Subject: Accelerator card for our rack servers

Hello,

We build servers for data centres and need a PCIe GPU accelerator card without a fan of its own. Our chassis fans push air along the card, in at the tail and out through the bracket. We expect 100,000 cards a year. It is a premium product: performance per slot comes before cost. Buyers see it with the lid off, so it should look its price.

The card follows PCIe CEM: x16, full height, two slots, 1.57 mm board, at most 34.8 mm in front of the board and 2.67 mm behind it. It may reach 300 mm in from the bracket and weigh 1.4 kg. Some chassis have guides for full-length cards, so the tail must be able to take an extender. Power comes through the standard 12+4 pin inlet at the tail.

The GPU package is 55 mm square and 4 mm high, with a 50 mm square lid. It must be pressed with 150 to 300 N. The card draws 350 W without a break, 310 W of it in the GPU, which must stay below 95 °C. Each card gets 20 l/s of air at up to 35 °C, and the fans can spare 600 Pa for it.

Three link tabs on the board's top edge, 41 mm wide at 56.4 mm pitch, take our bridges. Unused tabs must be covered, and uncovered by hand. Nothing thicker than 6 mm may get in at the bracket end. Technicians handle the card bare-handed, so no sharp edges. Plastics must be V-0.

We work with the usual suppliers of this trade: board assembly, machining, moulding, forging, sheet metal, casting, extrusion, wire forming, die cutting, heat pipes and other cooling parts, plating and painting.

Regards,
Server hardware purchasing

## Design

## What 350 W asks of a two-slot space

The air warms by 350 / (1.12 × 0.020 × 1007) = 15.5 K, so it leaves at about 50 °C. That leaves 45 K between the outgoing air and the GPU's limit. Nearly all the height must go to fins.

The GPU makes 310 W. Sixteen power stages at 2.2 W make another 35 W on the board beside it. At 12 V the card draws 29 A, or 4.9 A on each of the inlet's six supply pins.

I measure x from the tail, y from the top edge and z from the limit 2.67 mm behind the board. The board lies at z 2.67 to 4.24 and the body runs from z 0.2 to 38.6.

## Choices that shape the card

| Question | Taken | Weighed against it | Why the other loses |
|---|---|---|---|
| Spreading heat from a 46 mm pedestal over 182 mm | Vapour chamber, 3 mm thick | Solid copper plate | At 3 mm, 116 W flows out each way: 116 × 0.068 / (2 × 390 × 222e-6) = 46 K lost. At 6 mm it weighs 724 g and the card about 1.62 kg |
| Fin metal | Aluminium, 138 g in all | Copper | 318 g more takes the card to about 1.47 kg |
| Fin layout | Three stacks of 54 mm, clamp screws in the gaps | One stack of 182 mm, screws beyond its ends | The clamp span grows from 64 to about 190 mm, and the same rear plate bends (190/64)³ = 26 times as far |
| Cooling the power stages | Thin pads to a metal deck, then to the chamber | One thick pad straight to the chamber | The gap is 6.1 mm: 75 K across the pad, against about 22 K for two thin ones |
| Cover | Extrusion | Folded 1 mm sheet | Fourteen M2 threads would have 2.5 turns each, or need inserts |

## The air path

The duct is centred at y 52.7. Its floor is the frame's deck at z 10 and its roof is the shroud at z 37. Two rows of screws, 81 mm apart, limit the throat to 76 mm, with 1.25 mm of metal left beside each screw hole.

Each stack has 43 fins of 0.3 mm at 1.75 mm pitch, 21.5 mm high. That gives 42 ducts of 1.45 × 20.9 mm, or 1,273 mm², so air runs at 15.7 m/s. Friction over 162 mm comes to about 290 Pa. Entries, exits and the outlet bring my estimate to 520 Pa. At 1.5 mm pitch friction rises by half and the total passes 600 Pa.

Foam closes the main ways round the fins; narrow slits beside them and the shroud's hollow chamber still let some air past. The roof squeezes 2 mm strips to 1.35 mm, and the side walls squeeze 7 mm strips to 4.9 mm.

At the outlet, sixteen vanes at 4.9 mm pitch straighten the flow and guard the opening. The bracket's window in front of them is 85 × 25.8 mm.

## Pressing the GPU against a rear plate

Four shoulder screws pass through springs, chamber and frame into standoffs, which rise through the board from a steel rear plate. Each shoulder bottoms on its standoff, so lengths set the force, not torque.

- Rate: 81,500 × 1.1⁴ / (8 × 5.7³ × 5) = 16.1 N/mm.
- Force: 16.1 × (13.8 − 10.15) = 59 N each, 235 N in all.
- A height error of 0.3 mm changes a spring's force by only 5 N.

The chamber floats 1.15 mm above the deck on two soft pads. I expect these to take a quarter of the force at most, which leaves 177 N on the lid. They are only 6 mm wide for that reason.

The bow of rear plate and board under the springs isn't worked out yet: beside the plate's 34 mm window only 39 × 1.2 mm of steel is left. If the bow strains the GPU's solder, the window must shrink.

## Frame and shroud share ten screws

Ten M2 × 14 screws enter from the back. Each passes through a dimple in the backplate, the board and a frame boss into the shroud's foot, where 2.9 mm of thread holds. One set of screws clamps all four pieces.

The dimples rise 1.67 mm to carry the board, and their hollows sink the 1.6 mm heads 0.07 mm below the surface. A dimple 0.1 mm too low leaves a head 0.03 mm proud, but still inside the slot's limit.

The card must fit its slot at the worst sizes too. I set these limits on the drawings:

- Front: shroud 0.25, frame 0.1 and coatings 0.05 make 0.40 mm. A shroud ending at z 39 could pass the limit by 0.36 mm, so it ends at 38.6. Its roof is 1.6 mm thick, which keeps the duct's height.
- Backplate: dimples 0.1, sheet and anodising 0.05 make 0.15 mm. It lies 0.2 mm inside the limit, which leaves 0.12 mm between rear plate and back film. The same 0.15 mm inwards closes that gap. Touching alone does no harm, but a bowed rear plate would push the backplate out.
- Frame's rim: board 0.13, casting 0.1 and paint 0.05 make 0.28 mm. It stops 0.3 mm short.
- Link covers: play 0.2, tilt 0.07, board 0.13 and moulding 0.05 make 0.45 mm. They stop 0.5 mm short.

Roof and backplate may bow only inwards.

The frame's ribs reach down to the power stages and leave 1.15 mm for a 1.5 mm pad. The shroud has a hollow chamber along the top edge, which saves about 95 g. Grooves down both long sides and gold anodising give the card its look.

## Pieces and how they are made

At 100,000 a year, dies and moulds pay for themselves.

| Piece | Material | Process | What it asks of the shape |
|---|---|---|---|
| Base frame | Aluminium A380 | Die-cast, deburred, edges brushed round, tapped, painted | Draft 1.5° outside, 3.5° inside; deck 1.5 mm; rounded rim |
| Shroud | Aluminium 6063-T6 | Extruded, sawn, milled, tapped, deburred, edges brushed round, anodised | One section for the whole length, with rounded corners |
| Bracket | Steel DC01 | Progressive die, countersunk, nickel plated | Shallow sink with 45° walls, round corners |
| Backplate | Aluminium 5052-H32 | Progressive die, brushed, anodised | Dimples at 45° |
| Rear plate | Steel S355 | Progressive die, zinc plated | Thick enough to clinch standoffs: 1.2 mm |
| Fin stacks | Aluminium 1050-H14 | Stamped, zipped, nickel plated | One outline with folded top and foot |
| Vane stack | Aluminium 5052-H32 | Stamped, zipped, anodised | The same |
| Link covers | PC-ABS V0 | Moulded | Draft, one slide under the barbs |
| Films | PC V0 | Die-cut | Flat, stock thickness |
| Air seals | Foam | Die-cut | Flat, stock thickness |
| Springs | Spring steel | Coiled | Clear of solid when fitted |
| Shoulder screws | Steel 23MnB4 | Cold-headed, thread rolled, hardened | Relief under the shoulder |
| Board | FR4 | Laminated, drilled, routed, assembled | Free rings round the screw holes |

Bought to size are the GPU, vapour chamber, power stages, inlet, paste, thermal pads, standoffs and M2 screws.

## Order of assembly

1. Solder the GPU, power stages and inlet to the board.
2. Clinch the standoffs into the rear plate, stick on its film and offer it up from behind.
3. Stick pads and vanes to the frame and lower it onto the board.
4. Spread the paste. Lower the chamber with its soldered fins and top seals.
5. Fit the springs and tighten the shoulder screws crosswise.
6. Lower the shroud with its side seals.
7. Add the backplate with its film, then the ten screws.
8. Screw on the bracket and push on the link covers.

## Check against the brief

| Target | Verdict |
|---|---|
| 34.8 mm in front, 2.67 mm behind | Not fully shown. Tolerances alone stay inside: 34.36 + 0.40 = 34.76 mm in front, and behind at most 2.67 − 0.3 + 0.28 = 2.65 mm, at the frame's rim. That leaves little room: the foam may bow the roof by only 0.04 mm, and the rear plate may push the backplate out by only 0.05 mm. Both must be worked out before release; if either bows further, it needs softer foam or a smaller window in the rear plate. First parts must be measured. Only the bracket passes these limits: its plate by 1.0 mm in front, an ear on its flange by 1.5 mm behind |
| PCIe CEM bracket | Met at nominal size for the plate: 38.74 mm wide, and length, sheet, tongues and slot pitch follow the standard too. Open for the flange: at the plate's full width it would overlap the next card's ear by 40.07 + 1.5 − 2 × 20.32 = 0.9 mm. It therefore stops 1.5 mm short on that side, 0.6 mm from the ear; flange and ear must be checked against the standard's outline |
| 300 mm from the bracket | Met: 268.5 mm |
| 1.4 kg | Met: about 1.15 kg |
| 150 to 300 N on the GPU | To be tested: the springs give 177 to 235 N by calculation, but the pads' share is a guess, and the roof foam may add no more than 300 − 235 = 65 N |
| GPU below 95 °C | To be tested; estimate 83 °C |
| 600 Pa at 20 l/s | To be tested; estimate 520 Pa |
| x16 edge, full height, 1.57 mm board, link tabs | Met at nominal size: 111.15 mm from top edge to finger tips, tabs 41 mm wide at 56.4 mm pitch |
| Inlet at the tail | Met: its mouth lies 2.5 mm inside the tail's end, and 29 A is within its 55 A |
| Extender | Two M2 threads at the tail; strength to be tested with the extender |
| Nothing over 6 mm gets in | Met: 4.4 mm between vanes, 4.8 mm beside them, or 5.8 mm if they sit 1 mm off-centre, the most the throat allows |
| Covers off by hand | To be tested: about 8 N, but only a fingernail's hold; if fingers slip, the covers need a ledge to pull on |
| No sharp edges | Bracket and backplate are rounded to 0.25 mm; the whole card is to be checked by hand. The dies round the shroud's long corners to 0.5 mm and the frame's outer rim to 0.4 mm, which would be sharp if left square. The shroud's sawn ends and milled grooves are deburred and brushed round before anodising. So are the frame's edges at the open tail and round the link openings before painting, as its die leaves them square. Still open: the vanes' 0.5 mm edges, 1.3 mm behind the bracket's sunk face, and the fins' 0.3 mm edges, 59 mm inside the tail. Fingers can reach both, so they must be rounded or guarded |
| V-0 plastics | Specified for films and covers, but the class depends on thickness: their grades must be certified at 0.175 mm and 1 mm. Foam, thermal pads and inlet need their suppliers' certificates |
| Looks its price | To be judged on samples |
| Cost | Not costed |

Two more weak spots remain. A notch on the shroud's slot side leaves a wall of only 0.9 mm. The ten screws leave 115 mm unsupported between x 113 and 228, beside the GPU. The wall's strength and the board's bow there have to be calculated before release; the remedies are a shallower notch and another pair of screws.

These calculations, those of the roof's and rear plate's bow, and the check of the bracket's flange and ear against the standard's outline hold up the card's release.

design.py (build123d, millimetres) builds the pieces and their assembly, and ends with product, the parts list, where each made piece names the folder of its shop programs. Its other words: bodies: what moves as one, the first standing still; joins: how the copies of a body hold; joints: a tree, each at 0 in the pose drawn; holds_by: the pair that keeps a setting, or hand, or load; flexible: thin and springy; order: each copy with the way it comes from, and how far; show: about six seconds of the product at work; stands: false if it is held, hung or bolted down; mounted: what a wall, door or bench holds; comes_out: pulls right out; part_of: the larger machine; yearly: how many are made in a year; spec: the ratings, loads, sizes and flows of such a product; tools: tool points with their payload.

FILE: design.py
"""Passive dual-slot PCIe GPU accelerator, 350 W.

Card axes: x from the open tail to the bracket, y from the top edge to the fingers, z up from the limit behind the board.
"""
from math import radians, tan

from build123d import *


# Body
LENGTH, WIDTH, HEIGHT = 267, 98.5, 38.6
BAND = 13  # height of the black frame
DUCT_Y = 52.7  # middle of the air duct
EDGE_R = 0.25  # brushed onto the cut edges of bracket and backplate

# Board: PCIe CEM x16, full height
CARD_H, BOARD_T, BOARD_Z = 111.15, 1.57, 2.67
BOARD_TOP = BOARD_Z + BOARD_T
BOARD_INSET, BOARD_EDGE = 2.5, 98.4
KEY_FROM_BRACKET, KEY_W, KEY_DEPTH = 59.05, 1.9, 8.4
TAB_SHORT, TAB_LONG = 12.15, 72.15  # finger tab, either side of the key
HOOK_X, HOOK_NECK, HOOK_GAP, HOOK_Y = 121.5, 126.7, 3.7, (103.8, 108.9)
BOARD_HOLE, CLAMP_HOLE = 2.5, 5

# Bracket: width, length, sheet, tongues and slot pitch to PCIe CEM, two slots; the flange stops short of the next card's ear
SLOT_PITCH, BRACKET_T, BRACKET_L, FLANGE_Y, FLANGE_L = 20.32, 0.86, 120.02, 6.29, 11.43
BRACKET_Z, BRACKET_W, BEND_R = 20.7, 38.74, 0.7
FLANGE_STEP, STEP_Y = 1.52, 8.3
TONGUE_W, TONGUE_L, TONGUE_BEND_L, TONGUE_BEND, TONGUE_R = 10.2, 7.3, 5, 5, 2
CROTCH = 4.8
FLANGE_SLOT, SLOT_MOUTH, SLOT_DEPTH, SLOT_OFFSET = 4.42, 6.4, 4.4, 2.92
EAR_DROP, EAR_L, FLANGE_HOLE, FLANGE_HOLE_X = 1.5, 4.2, 4.4, 5.2
SINK, SINK_SIZE, SINK_R = 0.6, (88.4, 29), 3
VENT_Z, VENT_SIZE, VENT_EAR = 22.2, (85, 25.8), 3
VENT_SCREW_PITCH, VENT_SCREW_L = (82.4, 22.8), 6
M2, M2_CORE, M2_CLEAR, M2_HEAD = 2, 1.6, 2.4, 4.48
BRACKET_X = LENGTH + SINK  # inner face
KEY_X = BRACKET_X + BRACKET_T - KEY_FROM_BRACKET
VENT_SCREWS = [(DUCT_Y + i * VENT_SCREW_PITCH[0] / 2, VENT_Z + j * VENT_SCREW_PITCH[1] / 2) for j in (-1, 1) for i in (-1, 1)]
END_THREAD, END_DRILL, END_CHAMFER, VENT_HOLE = 6, 7.5, 3, 3.3

# Shroud
SKIN, OUTER_WALL, LEDGE, CORNER_R = 1.6, 2.9, 2.3, 0.5
INNER_WALL, DUCT_W, THROAT_W, FOOT_H, BEAD_R = 1.9, 83.6, 76, 3.5, 2.4
GROOVES, GROOVE_PITCH, GROOVE_DEPTH, GROOVE_ANGLE = 124, 2.15, 0.9, 82
NOTCH_X, NOTCH_FLOOR, NOTCH_DEPTH = 117.3, 14.6, 3.1
GROOVE_X = [LENGTH / 2 + (i - (GROOVES - 1) / 2) * GROOVE_PITCH for i in range(GROOVES)]
SCREW_X, SCREW_SPAN, SCREW_L = (9, 65, 113, 228, 253), 81, 14
SCREWS = [(x, DUCT_Y + side * SCREW_SPAN / 2) for side in (-1, 1) for x in SCREW_X]

# Base frame
DRAFT_OUT, DRAFT_IN, FRAME_WALL, FRAME_R, RIM_R = 1.5, 3.5, 1.9, 0.8, 0.4
DECK_Z, DECK_T, BOSS_D, BOSS_HOLE, GPU_WINDOW, CLAMP_CLEAR = 8.5, 1.5, 5.4, 2.5, 57, 5
DECK_TOP = DECK_Z + DECK_T

# Link covers
LINK_X, LINK_PITCH, LINK_W, LINK_H, LINK_PLAY = 173.8, 56.4, 49, 7, 0.25
LINKS = [LINK_X + i * LINK_PITCH for i in (-1, 0, 1)]
COVER_FACE, COVER_T = 0.3, 1.5
LINK_TAB, LINK_NOTCH, LINK_DEPTH = 41, 3, 8.5
ARM_X, ARM_W, ARM_T, ARM_L, ARM_PLAY, GUIDE_X, GUIDE_W = 18, 2, 1.3, 13.5, 0.2, 12, 5
BARB_AT, BARB_H, BARB_LAND, BARB_HOLD, BARB_LEAD, CATCH_HOLE = 10.5, 0.75, 0.3, 50, 30, 3.2
LINK_TIP = COVER_FACE + COVER_T
CATCHES = [(x + side * ARM_X, LINK_TIP + BARB_AT + 0.55) for x in LINKS for side in (-1, 1)]

# Parts on the board
GPU_X, GPU_SIZE, GPU_LID, GPU_H = 150, 55, 50, 4
PHASES, PHASE_PITCH, STAGE_OFFSET, STAGE_SIZE = 8, 8, 56, (6, 5, 0.8)  # each side of the GPU
STAGE_X = [GPU_X - STAGE_OFFSET, GPU_X + STAGE_OFFSET]
PHASE_Y = [DUCT_Y + (i - (PHASES - 1) / 2) * PHASE_PITCH for i in range(PHASES)]
INLET_AT, INLET_SIZE, INLET_PITCH, SENSE_PITCH = (2.5, 29), (16.5, 19, 10), 3, 2  # PCIe CEM5 12+4
INLET_PINS = [(x, (i - 2.5) * INLET_PITCH) for x in (15, 12) for i in range(6)]
SENSE_PINS = [(8.5, (i - 1.5) * SENSE_PITCH) for i in range(4)]
PIN_HOLE = 1.1
GPU_WATTS, STAGE_WATTS, CARD_WATTS = 310, 2.2, 350

# Cooler
PASTE_T, PEDESTAL, PAD_T, PAD_GAP = 0.1, 46, 1.5, 1.15
STAGE_PAD, DECK_PAD = (6, 63), (6, 70)  # narrow and soft, so that the deck pads take a quarter of the springs' force at most
CHAMBER_W, CHAMBER_T, CHAMBER_HOLE = 74, 3, 4.5
CLAMP_PITCH = (64, 62)
FIN_T, FIN_PITCH, FINS, FIN_L, FIN_H = 0.3, 1.75, 43, 54, 21.5
VANE_T, VANE_PITCH, VANES, VANE_H, VANE_SETBACK = 0.5, 4.9, 16, 26.5, 0.4
VANE_L = 20
TOP_SEAL, SIDE_SEAL = (10, 74, 2), (170, 14.5, 7)
CHAMBER_L = 2 * CLAMP_PITCH[0] + FIN_L
CHAMBER_Z = DECK_TOP + PAD_GAP
FIN_Z = CHAMBER_Z + CHAMBER_T
STACK_X = [GPU_X + i * CLAMP_PITCH[0] for i in (-1, 0, 1)]
CLAMPS = [(GPU_X + i * CLAMP_PITCH[0] / 2, DUCT_Y + j * CLAMP_PITCH[1] / 2) for i in (-1, 1) for j in (-1, 1)]

# Back
FILM_T, BACK_T, DIMPLE_D = 0.175, 0.8, 5
BACK_Z, RIM_Z, COVER_Z = 0.2, 0.3, 0.5  # backplate, frame and link covers stay inside the limit by their tolerances
REAR_T, REAR_SIZE, REAR_WINDOW, REAR_R = 1.2, (75, 73), 34, 5
STANDOFF_D, STANDOFF_H = 4.2, 4
SHOULDER_D, SHOULDER_L, HEAD_D, HEAD_H, SOCKET_AF, SOCKET_DEPTH = 4, 19, 7.5, 2.4, 2.5, 1.6
CLAMP_THREAD, CLAMP_LEAD, TIP_L, RELIEF_D, RELIEF_L = 2.5, 0.45, 3.7, 1.9, 0.7  # M2.5
SPRING_D, SPRING_WIRE, SPRING_COILS, SPRING_FREE = 6.8, 1.1, 5, 13.8  # four of 59 N
REAR_Z = BOARD_Z - FILM_T - REAR_T
HEAD_Z = REAR_Z + STANDOFF_H + SHOULDER_L
SPRING_L = HEAD_Z - FIN_Z
SCREW_TIP = SHOULDER_L + TIP_L
DIMPLE_H = BOARD_Z - BACK_Z - BACK_T

UP = (Align.CENTER, Align.CENTER, Align.MIN)


def box_corners(x0, y0, x1, y1, r):
    return [(x0, y0, r), (x1, y0, r), (x1, y1, r), (x0, y1, r)]


def centred_corners(size, r):
    return box_corners(-size[0] / 2, -size[1] / 2, size[0] / 2, size[1] / 2, r)


def outline(corners):
    """A face from its corners (x, y, radius)."""
    with BuildSketch(mode=Mode.PRIVATE) as sketch:
        with BuildLine():
            Polyline([c[:2] for c in corners], close=True)
        make_face()
        for x, y, r in corners:
            if r:
                fillet(sketch.vertices().sort_by_distance((x, y, 0))[0], r)
    return sketch.sketch


def shroud_section():
    """The extrusion in y, z: a duct with feet and screw beads, and a hollow chamber along the top edge."""
    roof = HEIGHT - SKIN
    with BuildSketch() as section:
        add(outline([(0, BAND, 0), (WIDTH, BAND, 0), (WIDTH, HEIGHT, CORNER_R), (0, HEIGHT, CORNER_R)]))
        add(outline(box_corners(DUCT_Y - DUCT_W / 2, BAND + FOOT_H, DUCT_Y + DUCT_W / 2, roof, 0.4)), mode=Mode.SUBTRACT)
        add(outline(box_corners(DUCT_Y - THROAT_W / 2, 0, DUCT_Y + THROAT_W / 2, roof - 1, 0)), mode=Mode.SUBTRACT)
        for y, z in VENT_SCREWS[2:]:
            add(outline(box_corners(y - BEAD_R, z - BEAD_R, y + BEAD_R, HEIGHT, 1)))
        add(outline(box_corners(OUTER_WALL, BAND + LEDGE, DUCT_Y - DUCT_W / 2 - INNER_WALL, roof, 0.8)), mode=Mode.SUBTRACT)
    return section.sketch


def make_shroud():
    flank = tan(radians(GROOVE_ANGLE / 2))
    with BuildPart() as shroud:
        with BuildSketch(Plane.YZ):
            add(shroud_section())
        extrude(amount=LENGTH)
        with BuildSketch():
            for y, inward in ((0, 1), (WIDTH, -1)):
                with Locations([(x, y) for x in GROOVE_X]):
                    half = inward * GROOVE_DEPTH * flank
                    Polygon((-half, 0), (half, 0), (0, inward * GROOVE_DEPTH), align=None)
            with Locations((NOTCH_X, WIDTH)):
                floor, mouth = NOTCH_FLOOR / 2, NOTCH_FLOOR / 2 + NOTCH_DEPTH * flank
                Polygon((-floor, -NOTCH_DEPTH), (floor, -NOTCH_DEPTH), (mouth, 0), (-mouth, 0), align=None)
        extrude(amount=HEIGHT, mode=Mode.SUBTRACT)
        with Locations([(x, y, BAND) for x, y in SCREWS]):
            Cylinder(M2 / 2, FOOT_H, align=UP, mode=Mode.SUBTRACT)
        with Locations(Plane.YZ.offset(LENGTH)), Locations(VENT_SCREWS[2:]):
            CounterSinkHole(M2 / 2, END_CHAMFER / 2, END_THREAD, 90)
            Hole(M2_CORE / 2, END_DRILL)
        with Locations(Plane.YZ), Locations(VENT_SCREWS[2:]):  # for a tail extender
            Hole(M2 / 2, END_THREAD)
            Hole(M2_CORE / 2, END_DRILL)
    return shroud.part


def drafted(corners, z0, z1, angle=DRAFT_IN, r=0):
    """A prism that narrows from z0 toward z1, its far end rounded."""
    with BuildPart(mode=Mode.PRIVATE) as prism:
        with BuildSketch(Plane.XY.offset(z0)):
            add(outline(corners))
        extrude(amount=z1 - z0)
        draft(prism.faces().filter_by(Plane.XY, reverse=True), Plane.XY.offset(z0), angle if z1 > z0 else -angle)
        if r:
            fillet(prism.edges().filter_by_position(Axis.Z, z1 - 0.01, z1 + 0.01), r)
    return prism.part


def frame_trough():
    """The floor of the air duct, open at both ends."""
    return drafted(box_corners(-40, DUCT_Y - THROAT_W / 2, LENGTH + 40, DUCT_Y + THROAT_W / 2, 0), BAND, DECK_TOP, r=FRAME_R)


def frame_openings():
    """What goes through the deck, and the pockets that lighten the side rails; all hidden."""
    x, y = INLET_AT
    cuts = [drafted(box_corners(-4, y - INLET_SIZE[1] / 2 - 1.5, x + INLET_SIZE[0] + 1.5, y + INLET_SIZE[1] / 2 + 1.5, 1.5), DECK_TOP, BOARD_TOP - 0.5)]
    cuts += [Pos(GPU_X, DUCT_Y) * drafted(centred_corners((GPU_WINDOW, GPU_WINDOW), 2), DECK_TOP, DECK_Z)]
    cuts += [Pos(x, y, DECK_Z) * Cone(CLAMP_CLEAR / 2, CLAMP_CLEAR / 2 + 0.15, DECK_T, align=UP, mode=Mode.PRIVATE) for x, y in CLAMPS]
    rails = ((FRAME_WALL, DUCT_Y - THROAT_W / 2 - 1.5), (DUCT_Y + THROAT_W / 2 + 1.5, WIDTH - FRAME_WALL))
    for x0, x1 in zip(SCREW_X, SCREW_X[1:]):
        cuts += [drafted(box_corners(x0 + BOSS_D / 2, y0, x1 - BOSS_D / 2, y1, 1.5), BAND, DECK_TOP, r=FRAME_R) for y0, y1 in rails]
    return cuts


def frame_casting():
    spread = (DECK_Z - BOARD_TOP) * tan(radians(DRAFT_IN))
    with BuildPart() as hollow:  # room for the board's parts
        add(drafted(box_corners(FRAME_WALL, FRAME_WALL, LENGTH - FRAME_WALL, WIDTH - FRAME_WALL, 2), 0, DECK_Z))
        for x, y in SCREWS:  # the bosses on the slot side run into the wall
            r = BOSS_D / 2 + spread
            add(drafted(box_corners(x - r, y - r, x + r, y + (r if y < DUCT_Y else 3 * r), r - 0.5), DECK_Z, BOARD_TOP), mode=Mode.SUBTRACT)
        for x in STAGE_X:  # ribs that reach down to the power stages
            rib = drafted(centred_corners((STAGE_PAD[0] + 0.4, STAGE_PAD[1] + 0.4), 1), DECK_Z, BOARD_TOP + STAGE_SIZE[2] + PAD_GAP)
            add(Pos(x, DUCT_Y) * rib, mode=Mode.SUBTRACT)
        fillet(hollow.faces().sort_by(Axis.Z)[-1].edges(), FRAME_R)
    with BuildPart() as frame:
        add(drafted(box_corners(0, 0, LENGTH, WIDTH, 1), BAND, RIM_Z, DRAFT_OUT, RIM_R))
        add([hollow.part, frame_trough(), *frame_openings()], mode=Mode.SUBTRACT)
        add(drafted(box_corners(-5, WIDTH - 4.5, LENGTH + 5, WIDTH + 5, 0), 0, BOARD_TOP), mode=Mode.SUBTRACT)  # the board's slot side
        add(drafted(box_corners(KEY_X - TAB_LONG - 1, WIDTH - 4, KEY_X + TAB_SHORT + 1, WIDTH + 5, 0), 0, BOARD_TOP + 1), mode=Mode.SUBTRACT)  # over the lanes
        for x in LINKS:
            add(drafted(box_corners(x - LINK_W / 2 - 0.2, -2, x + LINK_W / 2 + 0.2, 5, 0), 0, LINK_H, DRAFT_OUT), mode=Mode.SUBTRACT)
        with Locations([(x, y, BOARD_TOP) for x, y in SCREWS]):
            Cone(BOSS_HOLE / 2 + 0.3, BOSS_HOLE / 2, BAND - BOARD_TOP, align=UP, mode=Mode.SUBTRACT)
    return frame.part


def make_frame():
    casting = frame_casting()
    with BuildPart() as frame:
        add(casting)
        with Locations(Plane.YZ.offset(LENGTH)), Locations(VENT_SCREWS[:2]):
            CounterSinkHole(M2 / 2, END_CHAMFER / 2, END_THREAD, 90)
            Hole(M2_CORE / 2, END_DRILL)
    return frame.part


def bracket_edges():
    """Corners of the flange's end as (z, reach from the inner face), and of the plate's step and tongues as (z, y)."""
    low, high = BRACKET_Z - BRACKET_W / 2, BRACKET_Z + BRACKET_W / 2
    slots = [BRACKET_Z - SLOT_PITCH / 2, BRACKET_Z + SLOT_PITCH / 2]
    ear, floor = FLANGE_L - EAR_L, FLANGE_L - SLOT_DEPTH
    flange = [(low, ear, 1), (-EAR_DROP, ear, 1), (-EAR_DROP, FLANGE_L, 1)]
    for z in (z - SLOT_OFFSET for z in slots):
        flange += [(z - SLOT_MOUTH / 2, FLANGE_L, 0.6), (z - FLANGE_SLOT / 2, floor, 2), (z + FLANGE_SLOT / 2, floor, 2), (z + SLOT_MOUTH / 2, FLANGE_L, 0.6)]
    flange += [(high - FLANGE_STEP, FLANGE_L, 1)]
    tip = FLANGE_Y + BRACKET_L
    root, shoulder = tip - TONGUE_L, slots[0] - TONGUE_W / 2 - low
    first, second = ([(z + TONGUE_W / 2, root, 1), (z + TONGUE_W / 2, tip, 1.5), (z - TONGUE_W / 2, tip, 1.5), (z - TONGUE_W / 2, root, 1)] for z in slots)
    step = [(high - FLANGE_STEP, STEP_Y, 0.6), (high, STEP_Y + FLANGE_STEP, 0.6)]
    return flange, [*step, (high, root - shoulder, 0.6), *second, (BRACKET_Z, root - CROTCH, 1.5), *first, (low, root - shoulder, 0.6)]


def vent_corners():
    """The window in y, z, which leaves an ear at each screw."""
    y, z = (size / 2 for size in VENT_SIZE)
    ear_y, ear_z = (pitch / 2 - VENT_EAR for pitch in VENT_SCREW_PITCH)
    ear = [(y, ear_z, 0.6), (ear_y, ear_z, VENT_EAR), (ear_y, z, 0.6)]
    return [(DUCT_Y + i * u, VENT_Z + j * v, r) for i, j in ((1, 1), (-1, 1), (-1, -1), (1, -1)) for u, v, r in ear[::i * j]]


def cut_edges(sheet):
    """The edges at which a cut stands square on the faces of a stamping."""
    normals = {}
    for face in sheet.faces():
        for edge in face.edges():
            normals.setdefault(edge, []).append(face.normal_at(edge @ 0.5))
    return [edge for edge, pair in normals.items() if abs(pair[0].dot(pair[-1])) < 0.01]


def make_bracket():
    """x = 0 is the inner face."""
    flange, tongues = bracket_edges()
    low, high, start = flange[0][0], flange[-1][0], FLANGE_Y + BEND_R
    knee = FLANGE_Y + BRACKET_L - TONGUE_BEND_L
    with BuildPart() as blank:
        with BuildSketch(Plane.YZ):
            add(outline([(start, low, 0), (start, high, 0)] + [(y, z, r) for z, y, r in tongues]))
        extrude(amount=BRACKET_T, dir=(1, 0, 0))
    with BuildPart() as bracket:
        add(blank.part)
        split(bisect_by=Plane.XZ.offset(-knee), keep=Keep.TOP)
        ends = bracket.faces().filter_by(Axis.Y).group_by(Axis.Y)
        lead_in = Axis((-TONGUE_R, knee, 0), (0, 0, 1))
        revolve(ends[-1], lead_in, TONGUE_BEND)
        arc = radians(TONGUE_BEND) * (TONGUE_R + BRACKET_T / 2)
        tips = blank.part.split(Plane.XZ.offset(-knee - arc), Keep.BOTTOM)
        add([(Pos(0, -arc) * tip).rotate(lead_in, TONGUE_BEND) for tip in tips])
        revolve(ends[0], Axis((BRACKET_T + BEND_R, start, 0), (0, 0, 1)), 90)
        with BuildSketch(Plane.XZ.offset(-FLANGE_Y)):
            add(outline([(BRACKET_T + BEND_R, high, 0), (BRACKET_T + BEND_R, low, 0)] + [(x, z, r) for z, x, r in flange]))
            with Locations((FLANGE_HOLE_X, BRACKET_Z)):
                Circle(FLANGE_HOLE / 2, mode=Mode.SUBTRACT)
        extrude(amount=BRACKET_T, dir=(0, -1, 0))
        for face, mode in ((0, Mode.ADD), (BRACKET_T, Mode.SUBTRACT)):  # the sunk panel
            with BuildSketch(Plane.YZ.offset(face)), Locations((DUCT_Y, VENT_Z)):
                RectangleRounded(SINK_SIZE[0] + 2 * SINK, SINK_SIZE[1] + 2 * SINK, SINK_R + SINK)
            extrude(amount=-SINK, taper=45, mode=mode)
        with BuildSketch(Plane.YZ):
            add(outline(vent_corners()))
        extrude(amount=2, both=True, mode=Mode.SUBTRACT)
        fillet(cut_edges(bracket.part), EDGE_R)
        with Locations(Plane.YZ.offset(BRACKET_T - SINK)), Locations(VENT_SCREWS):
            CounterSinkHole(VENT_HOLE / 2, M2_HEAD / 2, 2, 90)
    return bracket.part


def board_corners():
    left, right, top = BOARD_INSET, LENGTH - BOARD_INSET, BOARD_INSET
    corners = [(left, top, 1.5)]
    for x in LINKS:  # link tabs
        tab, notch = LINK_TAB / 2, LINK_TAB / 2 + LINK_NOTCH
        half = [(notch, top, 0), (notch, LINK_DEPTH, 1), (tab, LINK_DEPTH, 1), (tab, LINK_TIP, 0.5)]
        corners += [(x - u, y, r) for u, y, r in half] + [(x + u, y, r) for u, y, r in half[::-1]]
    near, far, key, notch = KEY_X + TAB_SHORT, KEY_X - TAB_LONG, KEY_W / 2, CARD_H - KEY_DEPTH
    corners += [(right, top, 1.5), (right, BOARD_EDGE, 1.5), (near, BOARD_EDGE, 1), (near, CARD_H, 0.5)]
    corners += [(KEY_X + key, CARD_H, 0.5), (KEY_X + key, notch, 0.9), (KEY_X - key, notch, 0.9), (KEY_X - key, CARD_H, 0.5)]
    corners += [(far, CARD_H, 0.5), (far, notch, 1.8), (far - HOOK_GAP, notch, 1.8), (far - HOOK_GAP, HOOK_Y[1], 0.5)]
    corners += [(HOOK_X, HOOK_Y[1], 1), (HOOK_X, HOOK_Y[0], 0.5), (HOOK_NECK, HOOK_Y[0], 1.5), (HOOK_NECK, BOARD_EDGE, 1)]
    return corners + [(left, BOARD_EDGE, 1.5)]

def make_board():
    with BuildPart() as board:
        with BuildSketch():
            add(outline(board_corners()))
            pins = [(INLET_AT[0] + x, INLET_AT[1] + y) for x, y in INLET_PINS + SENSE_PINS]
            for places, d in ((SCREWS, BOARD_HOLE), (CLAMPS, CLAMP_HOLE), (CATCHES, CATCH_HOLE), (pins, PIN_HOLE)):
                with Locations(places):
                    Circle(d / 2, mode=Mode.SUBTRACT)
        extrude(amount=BOARD_T)
    return board.part


def make_link_cover():
    """The face lies on z = 0. Two guides pass under the board; two arms over it snap into its holes"""
    rise = BARB_H + ARM_T / 2
    barb = [(-rise, -rise / tan(radians(BARB_HOLD))), (0, 0), (0, BARB_LAND), (-rise, BARB_LAND + rise / tan(radians(BARB_LEAD)))]
    prongs = ((ARM_X, ARM_W, BOARD_TOP + ARM_PLAY + ARM_T / 2), (GUIDE_X, GUIDE_W, BOARD_Z - ARM_PLAY - ARM_T / 2))
    with BuildPart() as cover:
        add(drafted(box_corners(-LINK_W / 2 + LINK_PLAY, -LINK_H + LINK_PLAY, LINK_W / 2 - LINK_PLAY, -COVER_Z, 0.3), COVER_T, 0, 0.5))
        for x, width, level in prongs:
            with Locations((-x, -level), (x, -level)):
                add(drafted(centred_corners((width, ARM_T), 0), COVER_T, COVER_T + ARM_L, 0.5, 0.3))
        back = cover.faces().filter_by(Plane.XY).sort_by(Axis.Z)[1]
        fillet([edge for root in back.inner_wires() for edge in root.edges()], ARM_PLAY)
        for side in (-1, 1):
            with BuildSketch(Plane.YZ.offset(side * ARM_X)), Locations((BARB_H - BOARD_TOP, COVER_T + BARB_AT)):
                Polygon(*barb, align=None)
            extrude(amount=ARM_W / 2 - 0.2, both=True)
    return cover.part


def back_corners(inset=0):
    edge = BOARD_INSET - 0.2 + inset
    return box_corners(edge, edge, LENGTH - edge, BOARD_EDGE - inset, 2)

def make_backplate():
    with BuildPart() as plate:
        with BuildSketch():
            add(outline(back_corners()))
        extrude(amount=BACK_T)
        fillet(cut_edges(plate.part), EDGE_R)
        for z, mode in ((BACK_T, Mode.ADD), (0, Mode.SUBTRACT)):  # dimples that carry the board and hide the screw heads
            with Locations([(x, y, z) for x, y in SCREWS]):
                Cone(DIMPLE_D / 2 + DIMPLE_H, DIMPLE_D / 2, DIMPLE_H, align=UP, mode=mode)
        with Locations(SCREWS):
            Hole(M2_CLEAR / 2)
    return plate.part


def back_film_corners():
    clear = SCREW_SPAN / 2 - DIMPLE_D / 2 - DIMPLE_H - 0.5
    return box_corners(4, DUCT_Y - clear, LENGTH - 4, DUCT_Y + clear, 2)


def make_sheet(corners, thickness, windows=(), holes=(), d=0):
    """A flat die-cut or stamped piece."""
    with BuildPart() as sheet:
        with BuildSketch():
            add(outline(corners))
            for window in windows:
                add(outline(window), mode=Mode.SUBTRACT)
            if holes:
                with Locations(holes):
                    Circle(d / 2, mode=Mode.SUBTRACT)
        extrude(amount=thickness)
    return sheet.part


REAR_HOLES = [(x - GPU_X, y - DUCT_Y) for x, y in CLAMPS]
REAR_OUTLINE, REAR_OPENING = centred_corners(REAR_SIZE, REAR_R), centred_corners((REAR_WINDOW, REAR_WINDOW), 3)


def make_rear_plate():
    return make_sheet(REAR_OUTLINE, REAR_T, [REAR_OPENING], REAR_HOLES, STANDOFF_D)


def make_rear_film():
    return make_sheet(REAR_OUTLINE, FILM_T, [REAR_OPENING], REAR_HOLES, CLAMP_HOLE)


def make_back_film():
    return make_sheet(back_film_corners(), FILM_T)


def make_top_seal():
    return make_sheet(centred_corners(TOP_SEAL, 0.5), TOP_SEAL[2])


def make_side_seal():
    return make_sheet(centred_corners(SIDE_SEAL, 0.5), SIDE_SEAL[2])


def zipper(thickness, pitch, count, length, height):
    """Plates whose folded tops and feet close a row of ducts along x; their locks are left out"""
    with BuildPart() as stack:
        with BuildSketch(Plane.YZ), Locations((0, height / 2)):
            Rectangle((count - 1) * pitch + thickness, height)
            with GridLocations(pitch, 0, count - 1, 1):
                Rectangle(pitch - thickness, height - 2 * thickness, mode=Mode.SUBTRACT)
        extrude(amount=length / 2, both=True)
    return stack.part


def make_fin_stack():
    return zipper(FIN_T, FIN_PITCH, FINS, FIN_L, FIN_H)


def make_vane_stack():
    return zipper(VANE_T, VANE_PITCH, VANES, VANE_L, VANE_H)


def make_spring():
    with BuildPart() as spring:  # the coil's envelope as fitted
        Cylinder(SPRING_D / 2, SPRING_L, align=UP)
        Hole(SPRING_D / 2 - SPRING_WIRE)
    return spring.part


def screw_head():
    """Corners (r, z, radius) of the shoulder screw from the top of its head to its shoulder."""
    return [(0, HEAD_H, 0), (HEAD_D / 2, HEAD_H, 0.2), (HEAD_D / 2, 0, 0.2), (SHOULDER_D / 2, 0, 0.2), (SHOULDER_D / 2, -SHOULDER_L, 0)]


def make_shoulder_screw():
    """Its shoulder is tightened onto a standoff of the rear plate, which locks it and sets the spring's length."""
    neck, crest, start = RELIEF_D / 2, CLAMP_THREAD / 2, -SHOULDER_L - RELIEF_L
    tip = [(neck, -SHOULDER_L, 0), (neck, start, 0), (crest, start, 0), (crest, -SCREW_TIP, 0), (0, -SCREW_TIP, 0)]
    with BuildPart() as screw:
        with BuildSketch(Plane.XZ):
            add(outline(screw_head() + tip))
        revolve()
        with BuildSketch(Plane.XY.offset(HEAD_H)):
            RegularPolygon(SOCKET_AF / 2, 6, major_radius=False)
        extrude(amount=-SOCKET_DEPTH, mode=Mode.SUBTRACT)
    return screw.part


# Bought parts
def make_vapour_chamber():
    with BuildPart() as chamber:
        with BuildSketch():
            RectangleRounded(CHAMBER_L, CHAMBER_W, 2)
            with Locations(REAR_HOLES):
                Circle(CHAMBER_HOLE / 2, mode=Mode.SUBTRACT)
        extrude(amount=CHAMBER_T)
        with BuildSketch():
            RectangleRounded(PEDESTAL, PEDESTAL, 3)
        extrude(amount=BOARD_TOP + GPU_H + PASTE_T - CHAMBER_Z)
    return chamber.part


def make_paste():
    return make_sheet(centred_corners((PEDESTAL, PEDESTAL), 3), PASTE_T)


def make_stage_pad():
    return make_sheet(centred_corners(STAGE_PAD, 0.5), PAD_T)


def make_deck_pad():
    return make_sheet(centred_corners(DECK_PAD, 0.5), PAD_T)


def make_gpu():
    with BuildPart() as gpu:
        Box(GPU_SIZE, GPU_SIZE, GPU_H / 2, align=UP)
        with BuildSketch():
            RectangleRounded(GPU_LID, GPU_LID, 2)
        extrude(amount=GPU_H)
    return gpu.part


def make_power_stage():
    with BuildPart() as stage:
        Box(*STAGE_SIZE, align=UP)
    return stage.part


def make_power_inlet():
    """The mouth lies on x = 0: twelve power ways over four sense ways, and a catch for the plug's latch."""
    with BuildPart() as inlet:
        Box(*INLET_SIZE, align=(Align.MIN, Align.CENTER, Align.MIN))
        with BuildSketch(Plane.YZ):
            with Locations((0, 6.3)), GridLocations(INLET_PITCH, INLET_PITCH, 6, 2):
                Rectangle(2.5, 2.5)
            with Locations((0, 1.6)):
                Rectangle(4 * SENSE_PITCH + 1, 2)
        extrude(amount=7, mode=Mode.SUBTRACT)
        with BuildSketch(Plane.XZ), Locations((2, INLET_SIZE[2])):
            Polygon((0, 0), (3, 0), (3, 1.3), align=None)
        extrude(amount=1.5, both=True)
        with BuildSketch(), Locations(INLET_PINS + SENSE_PINS):
            Rectangle(0.64, 0.64)
        extrude(amount=-BOARD_T - 0.5)
    return inlet.part


def make_standoff():
    with BuildPart() as standoff:  # self-clinching; its head and groove sink into the sheet
        Cylinder(STANDOFF_D / 2, STANDOFF_H, align=UP)
        Hole(CLAMP_THREAD / 2)
    return standoff.part


def make_back_screw():
    with BuildPart() as screw:  # ISO 7045 M2
        Cylinder(2, 1.6, align=UP)
        fillet(screw.edges().sort_by(Axis.Z)[-1], 0.8)
        with BuildSketch():
            Circle(M2 / 2)
        extrude(amount=-SCREW_L)
        with BuildSketch(Plane.XY.offset(0.65)):
            Rectangle(2, 0.5)
            Rectangle(0.5, 2)
        extrude(amount=1, mode=Mode.SUBTRACT)
    return screw.part


def make_bracket_screw():
    with BuildPart() as screw:  # ISO 10642 M2
        with BuildSketch(Plane.XZ):
            Polygon((0, 0), (0, -VENT_SCREW_L), (M2 / 2, -VENT_SCREW_L), (M2 / 2, (M2 - M2_HEAD) / 2), (M2_HEAD / 2, 0), align=None)
        revolve()
        with BuildSketch():
            RegularPolygon(0.65, 6, major_radius=False)
        extrude(amount=-0.9, mode=Mode.SUBTRACT)
    return screw.part


def at(x=0, y=0, z=0, turn=(0, 0, 0)):
    return Location((x, y, z + EAR_DROP), turn)


if __name__ == "__main__":
    stage, stage_pad, deck_pad, fin_stack = make_power_stage(), make_stage_pad(), make_deck_pad(), make_fin_stack()
    top_seal, side_seal, cover, spring = make_top_seal(), make_side_seal(), make_link_cover(), make_spring()
    standoff, shoulder_screw, back_screw, bracket_screw = make_standoff(), make_shoulder_screw(), make_back_screw(), make_bracket_screw()
    seal_z = (BAND + FOOT_H + VENT_SCREWS[2][1] - BEAD_R) / 2
    assembly = Compound(children=[
        at() * make_frame(),  # Base frame-1
        at() * make_shroud(),  # Shroud-1
        at(BRACKET_X) * make_bracket(),  # Bracket-1
        at(z=BOARD_Z) * make_board(),  # Board-1
        at(GPU_X, DUCT_Y, BOARD_TOP) * make_gpu(),  # GPU-1
        *[at(x, y, BOARD_TOP) * stage for x in STAGE_X for y in PHASE_Y],  # Power stage
        at(*INLET_AT, BOARD_TOP) * make_power_inlet(),  # Power inlet-1
        at(GPU_X, DUCT_Y, BOARD_TOP + GPU_H) * make_paste(),  # Thermal paste-1
        *[at(x, DUCT_Y, BOARD_TOP + STAGE_SIZE[2] + PAD_GAP - PAD_T) * stage_pad for x in STAGE_X],  # Stage pad
        *[at(x, DUCT_Y, DECK_TOP) * deck_pad for x in STAGE_X],  # Deck pad
        at(GPU_X, DUCT_Y, CHAMBER_Z) * make_vapour_chamber(),  # Vapour chamber-1
        *[at(x, DUCT_Y, FIN_Z) * fin_stack for x in STACK_X],  # Fin stack
        at(LENGTH - VANE_SETBACK - VANE_L / 2, DUCT_Y, DECK_TOP) * make_vane_stack(),  # Vane stack-1
        *[at(x, DUCT_Y, FIN_Z + FIN_H) * top_seal for x in STACK_X],  # Top seal
        *[at(GPU_X, DUCT_Y + side * DUCT_W / 2, seal_z, (side * 90, 0, 0)) * side_seal for side in (-1, 1)],  # Side seal
        at(GPU_X, DUCT_Y, REAR_Z) * make_rear_plate(),  # Rear plate-1
        *[at(x, y, REAR_Z) * standoff for x, y in CLAMPS],  # Standoff
        at(GPU_X, DUCT_Y, REAR_Z + REAR_T) * make_rear_film(),  # Rear film-1
        *[at(x, y, FIN_Z) * spring for x, y in CLAMPS],  # Spring
        *[at(x, y, HEAD_Z) * shoulder_screw for x, y in CLAMPS],  # Shoulder screw
        at(z=BACK_Z) * make_backplate(),  # Backplate-1
        at(z=BACK_Z + BACK_T) * make_back_film(),  # Back film-1
        *[at(x, y, BACK_Z + DIMPLE_H, (180, 0, 0)) * back_screw for x, y in SCREWS],  # Back screw
        *[at(LENGTH + BRACKET_T, y, z, (0, 90, 0)) * bracket_screw for y, z in VENT_SCREWS],  # Bracket screw
        *[at(x, COVER_FACE, 0, (-90, 0, 0)) * cover for x in LINKS],  # Link cover
    ])


def copies(name, count):
    return [f"{name}-{i + 1}" for i in range(count)]


def put(names, way=(0, 0, 1), travel=45):
    return {"put": names, "from": way, "travel": travel}


BELOW, STAGES, STACKS, COVERS = (0, 0, -1), copies("Power stage", 2 * PHASES), copies("Fin stack", 3), copies("Link cover", 3)
product = {
    "name": "Passive dual-slot PCIe GPU accelerator card",
    "yearly": 100000,
    "pieces": {
        "Base frame": {"folder": "base_frame", "material": "aluminium A380", "finish": "#252526 paint",
                       "threads": [{"male": False, "d": M2, "pitch": 0.4, "from": [LENGTH, y, z], "to": [LENGTH - END_THREAD, y, z]} for y, z in VENT_SCREWS[:2]]},
        "Shroud": {"folder": "shroud", "material": "aluminium 6063-T6", "finish": "#b39f7f anodised aluminium"},
        "Bracket": {"folder": "bracket", "material": "steel DC01", "finish": "nickel"},
        "Board": {"folder": "board", "material": "FR4", "finish": "black plastic"},
        "Fin stack": {"folder": "fin_stack", "material": "aluminium 1050-H14", "finish": "nickel"},
        "Vane stack": {"folder": "vane_stack", "material": "aluminium 5052-H32", "finish": "#303134 anodised aluminium"},
        "Link cover": {"folder": "link_cover", "material": "PC-ABS V0", "finish": "#252526 plastic", "flexible": True},
        "Backplate": {"folder": "backplate", "material": "aluminium 5052-H32", "finish": "#252526 anodised aluminium"},
        "Rear plate": {"folder": "rear_plate", "material": "structural steel S355", "finish": "zinc steel"},
        "Rear film": {"folder": "rear_film", "material": "PC V0", "finish": "black plastic"},
        "Back film": {"folder": "back_film", "material": "PC V0", "finish": "black plastic"},
        "Top seal": {"folder": "top_seal", "material": "foam", "finish": "black rubber"},  # both seals: flame-retardant PU foam
        "Side seal": {"folder": "side_seal", "material": "foam", "finish": "black rubber"},
        "Spring": {"folder": "spring", "material": "spring steel", "finish": "steel"},
        "Shoulder screw": {"folder": "shoulder_screw", "material": "bolt steel 23MnB4", "finish": "zinc steel",
                           "threads": [{"male": True, "d": CLAMP_THREAD, "pitch": CLAMP_LEAD, "from": [0, 0, -SHOULDER_L - RELIEF_L], "to": [0, 0, -SCREW_TIP]}]},
        "GPU": {"bought": f"GPU chip with stacked memory, lidded BGA 55 x 55, {GPU_WATTS} W", "finish": "nickel", "grams": 55},
        "Power stage": {"bought": f"power stage chip 50 A, LGA 5 x 6, {STAGE_WATTS} W", "finish": "black plastic", "grams": 0.1},
        "Power inlet": {"bought": "PCIe 12+4 pin right-angle power connector 12 V 55 A", "finish": "black plastic", "grams": 5},
        "Vapour chamber": {"bought": f"vapour chamber {CHAMBER_L} x {CHAMBER_W} x {CHAMBER_T} with pedestal", "material": "copper", "finish": "copper", "grams": 260},
        "Thermal paste": {"bought": "thermal paste 6 W/mK", "finish": "grey plastic", "grams": 0.6},
        "Stage pad": {"bought": f"thermal pad 6 W/mK, Shore 00 35, {STAGE_PAD[0]} x {STAGE_PAD[1]} x {PAD_T}", "material": "silicone", "finish": "#9fb4c4 rubber", "grams": 1.8},
        "Deck pad": {"bought": f"thermal pad 6 W/mK, Shore 00 35, {DECK_PAD[0]} x {DECK_PAD[1]} x {PAD_T}", "material": "silicone", "finish": "#9fb4c4 rubber", "grams": 2},
        "Standoff": {"bought": f"STANDOFF M{CLAMP_THREAD}x{STANDOFF_H}", "finish": "zinc steel"},
        "Back screw": {"bought": f"ISO7045 M2x{SCREW_L} with locking patch", "finish": "blackened steel"},
        "Bracket screw": {"bought": f"ISO10642 M2x{VENT_SCREW_L} with locking patch", "finish": "nickel"},
    },
    "bodies": {"card": ["Base frame-1"], **{f"cover {i + 1}": [name] for i, name in enumerate(COVERS)}},
    "joins": [
        *[[name, "Board-1", "solder"] for name in ["GPU-1", "Power inlet-1", *STAGES]],
        *[[name, "Vapour chamber-1", "solder"] for name in STACKS],
        ["Vane stack-1", "Base frame-1", "glue"],
        *[[name, "Base frame-1", "glue"] for name in copies("Stage pad", 2) + copies("Deck pad", 2)],  # they stick by their own tack
        *[[seal, stack, "glue"] for seal, stack in zip(copies("Top seal", 3), STACKS)],
        *[[seal, "Shroud-1", "glue"] for seal in copies("Side seal", 2)],
        ["Thermal paste-1", "GPU-1", "rests"],  # spread on the lid and squeezed by the springs
        *[[name, "Rear plate-1", "press"] for name in copies("Standoff", 4)],  # clinched, heads behind the plate
        ["Rear film-1", "Rear plate-1", "glue"],
        ["Back film-1", "Backplate-1", "glue"],
    ],
    "joints": [{"name": f"link {i + 1}", "type": "slide", "on": "card", "moves": f"cover {i + 1}", "at": [x, LINK_TIP, EAR_DROP + BOARD_Z],
                "axis": [0, -1, 0], "range": [0, 15], "comes_out": True, "holds_by": [COVERS[i], "Board-1"]} for i, x in enumerate(LINKS)],
    "order": [
        {"put": ["Board-1"]},
        put(["GPU-1", "Power inlet-1", *STAGES]),
        {"group": "rear", "steps": [{"put": ["Rear plate-1"]}, put(copies("Standoff", 4), BELOW), put(["Rear film-1"])]},
        put(["@rear"], BELOW),
        {"group": "frame", "steps": [{"put": ["Base frame-1"]}, put(copies("Stage pad", 2), BELOW), put([*copies("Deck pad", 2), "Vane stack-1"])]},
        put(["@frame"]),
        put(["Thermal paste-1"]),
        {"group": "sink", "steps": [{"put": ["Vapour chamber-1"]}, put(STACKS), put(copies("Top seal", 3))]},
        put(["@sink"]),
        put(copies("Spring", 4)),
        put(copies("Shoulder screw", 4)),
        {"group": "shroud", "steps": [{"put": ["Shroud-1"]}, {"put": ["Side seal-1"], "path": [[0, 15, 0], [0, 0, -30]]}, {"put": ["Side seal-2"], "path": [[0, -15, 0], [0, 0, -30]]}]},
        put(["@shroud"]),
        {"group": "back", "steps": [{"put": ["Backplate-1"]}, put(["Back film-1"])]},
        put(["@back"], BELOW),
        put(copies("Back screw", len(SCREWS)), BELOW),
        put(["Bracket-1"], (1, 0, 0)),
        put(copies("Bracket screw", 4), (1, 0, 0)),
        put(COVERS, (0, -1, 0)),
    ],
    # Nothing moves while the card computes; its covers come off to take link bridges
    "show": [{"move": {f"link {i}": 15}, "seconds": 1.2} for i in (1, 2, 3)] + [{"move": {f"link {i}": 0 for i in (1, 2, 3)}, "seconds": 2}],
    "stands": False,
    "mounted": ["Bracket-1"],  # the slot holds the board too
    "part_of": "server",
    "spec": {
        "size": [BRACKET_X + FLANGE_L, FLANGE_Y + BRACKET_L, BRACKET_Z + BRACKET_W / 2 + EAR_DROP], "grams": 1150, "volts": 12, "watts": CARD_WATTS,
        "mates": [["Board-1", "PCIe card"], ["Bracket-1", "PCIe bracket"]],  # the two-slot kind
        "swap": {"pull": [0, -1, 0], "grip": "Shroud-1", "tools": True},
        "air": {"in": [-1, 0, 0], "watts": CARD_WATTS, "rise": 15, "m_s": 3},
    },
}
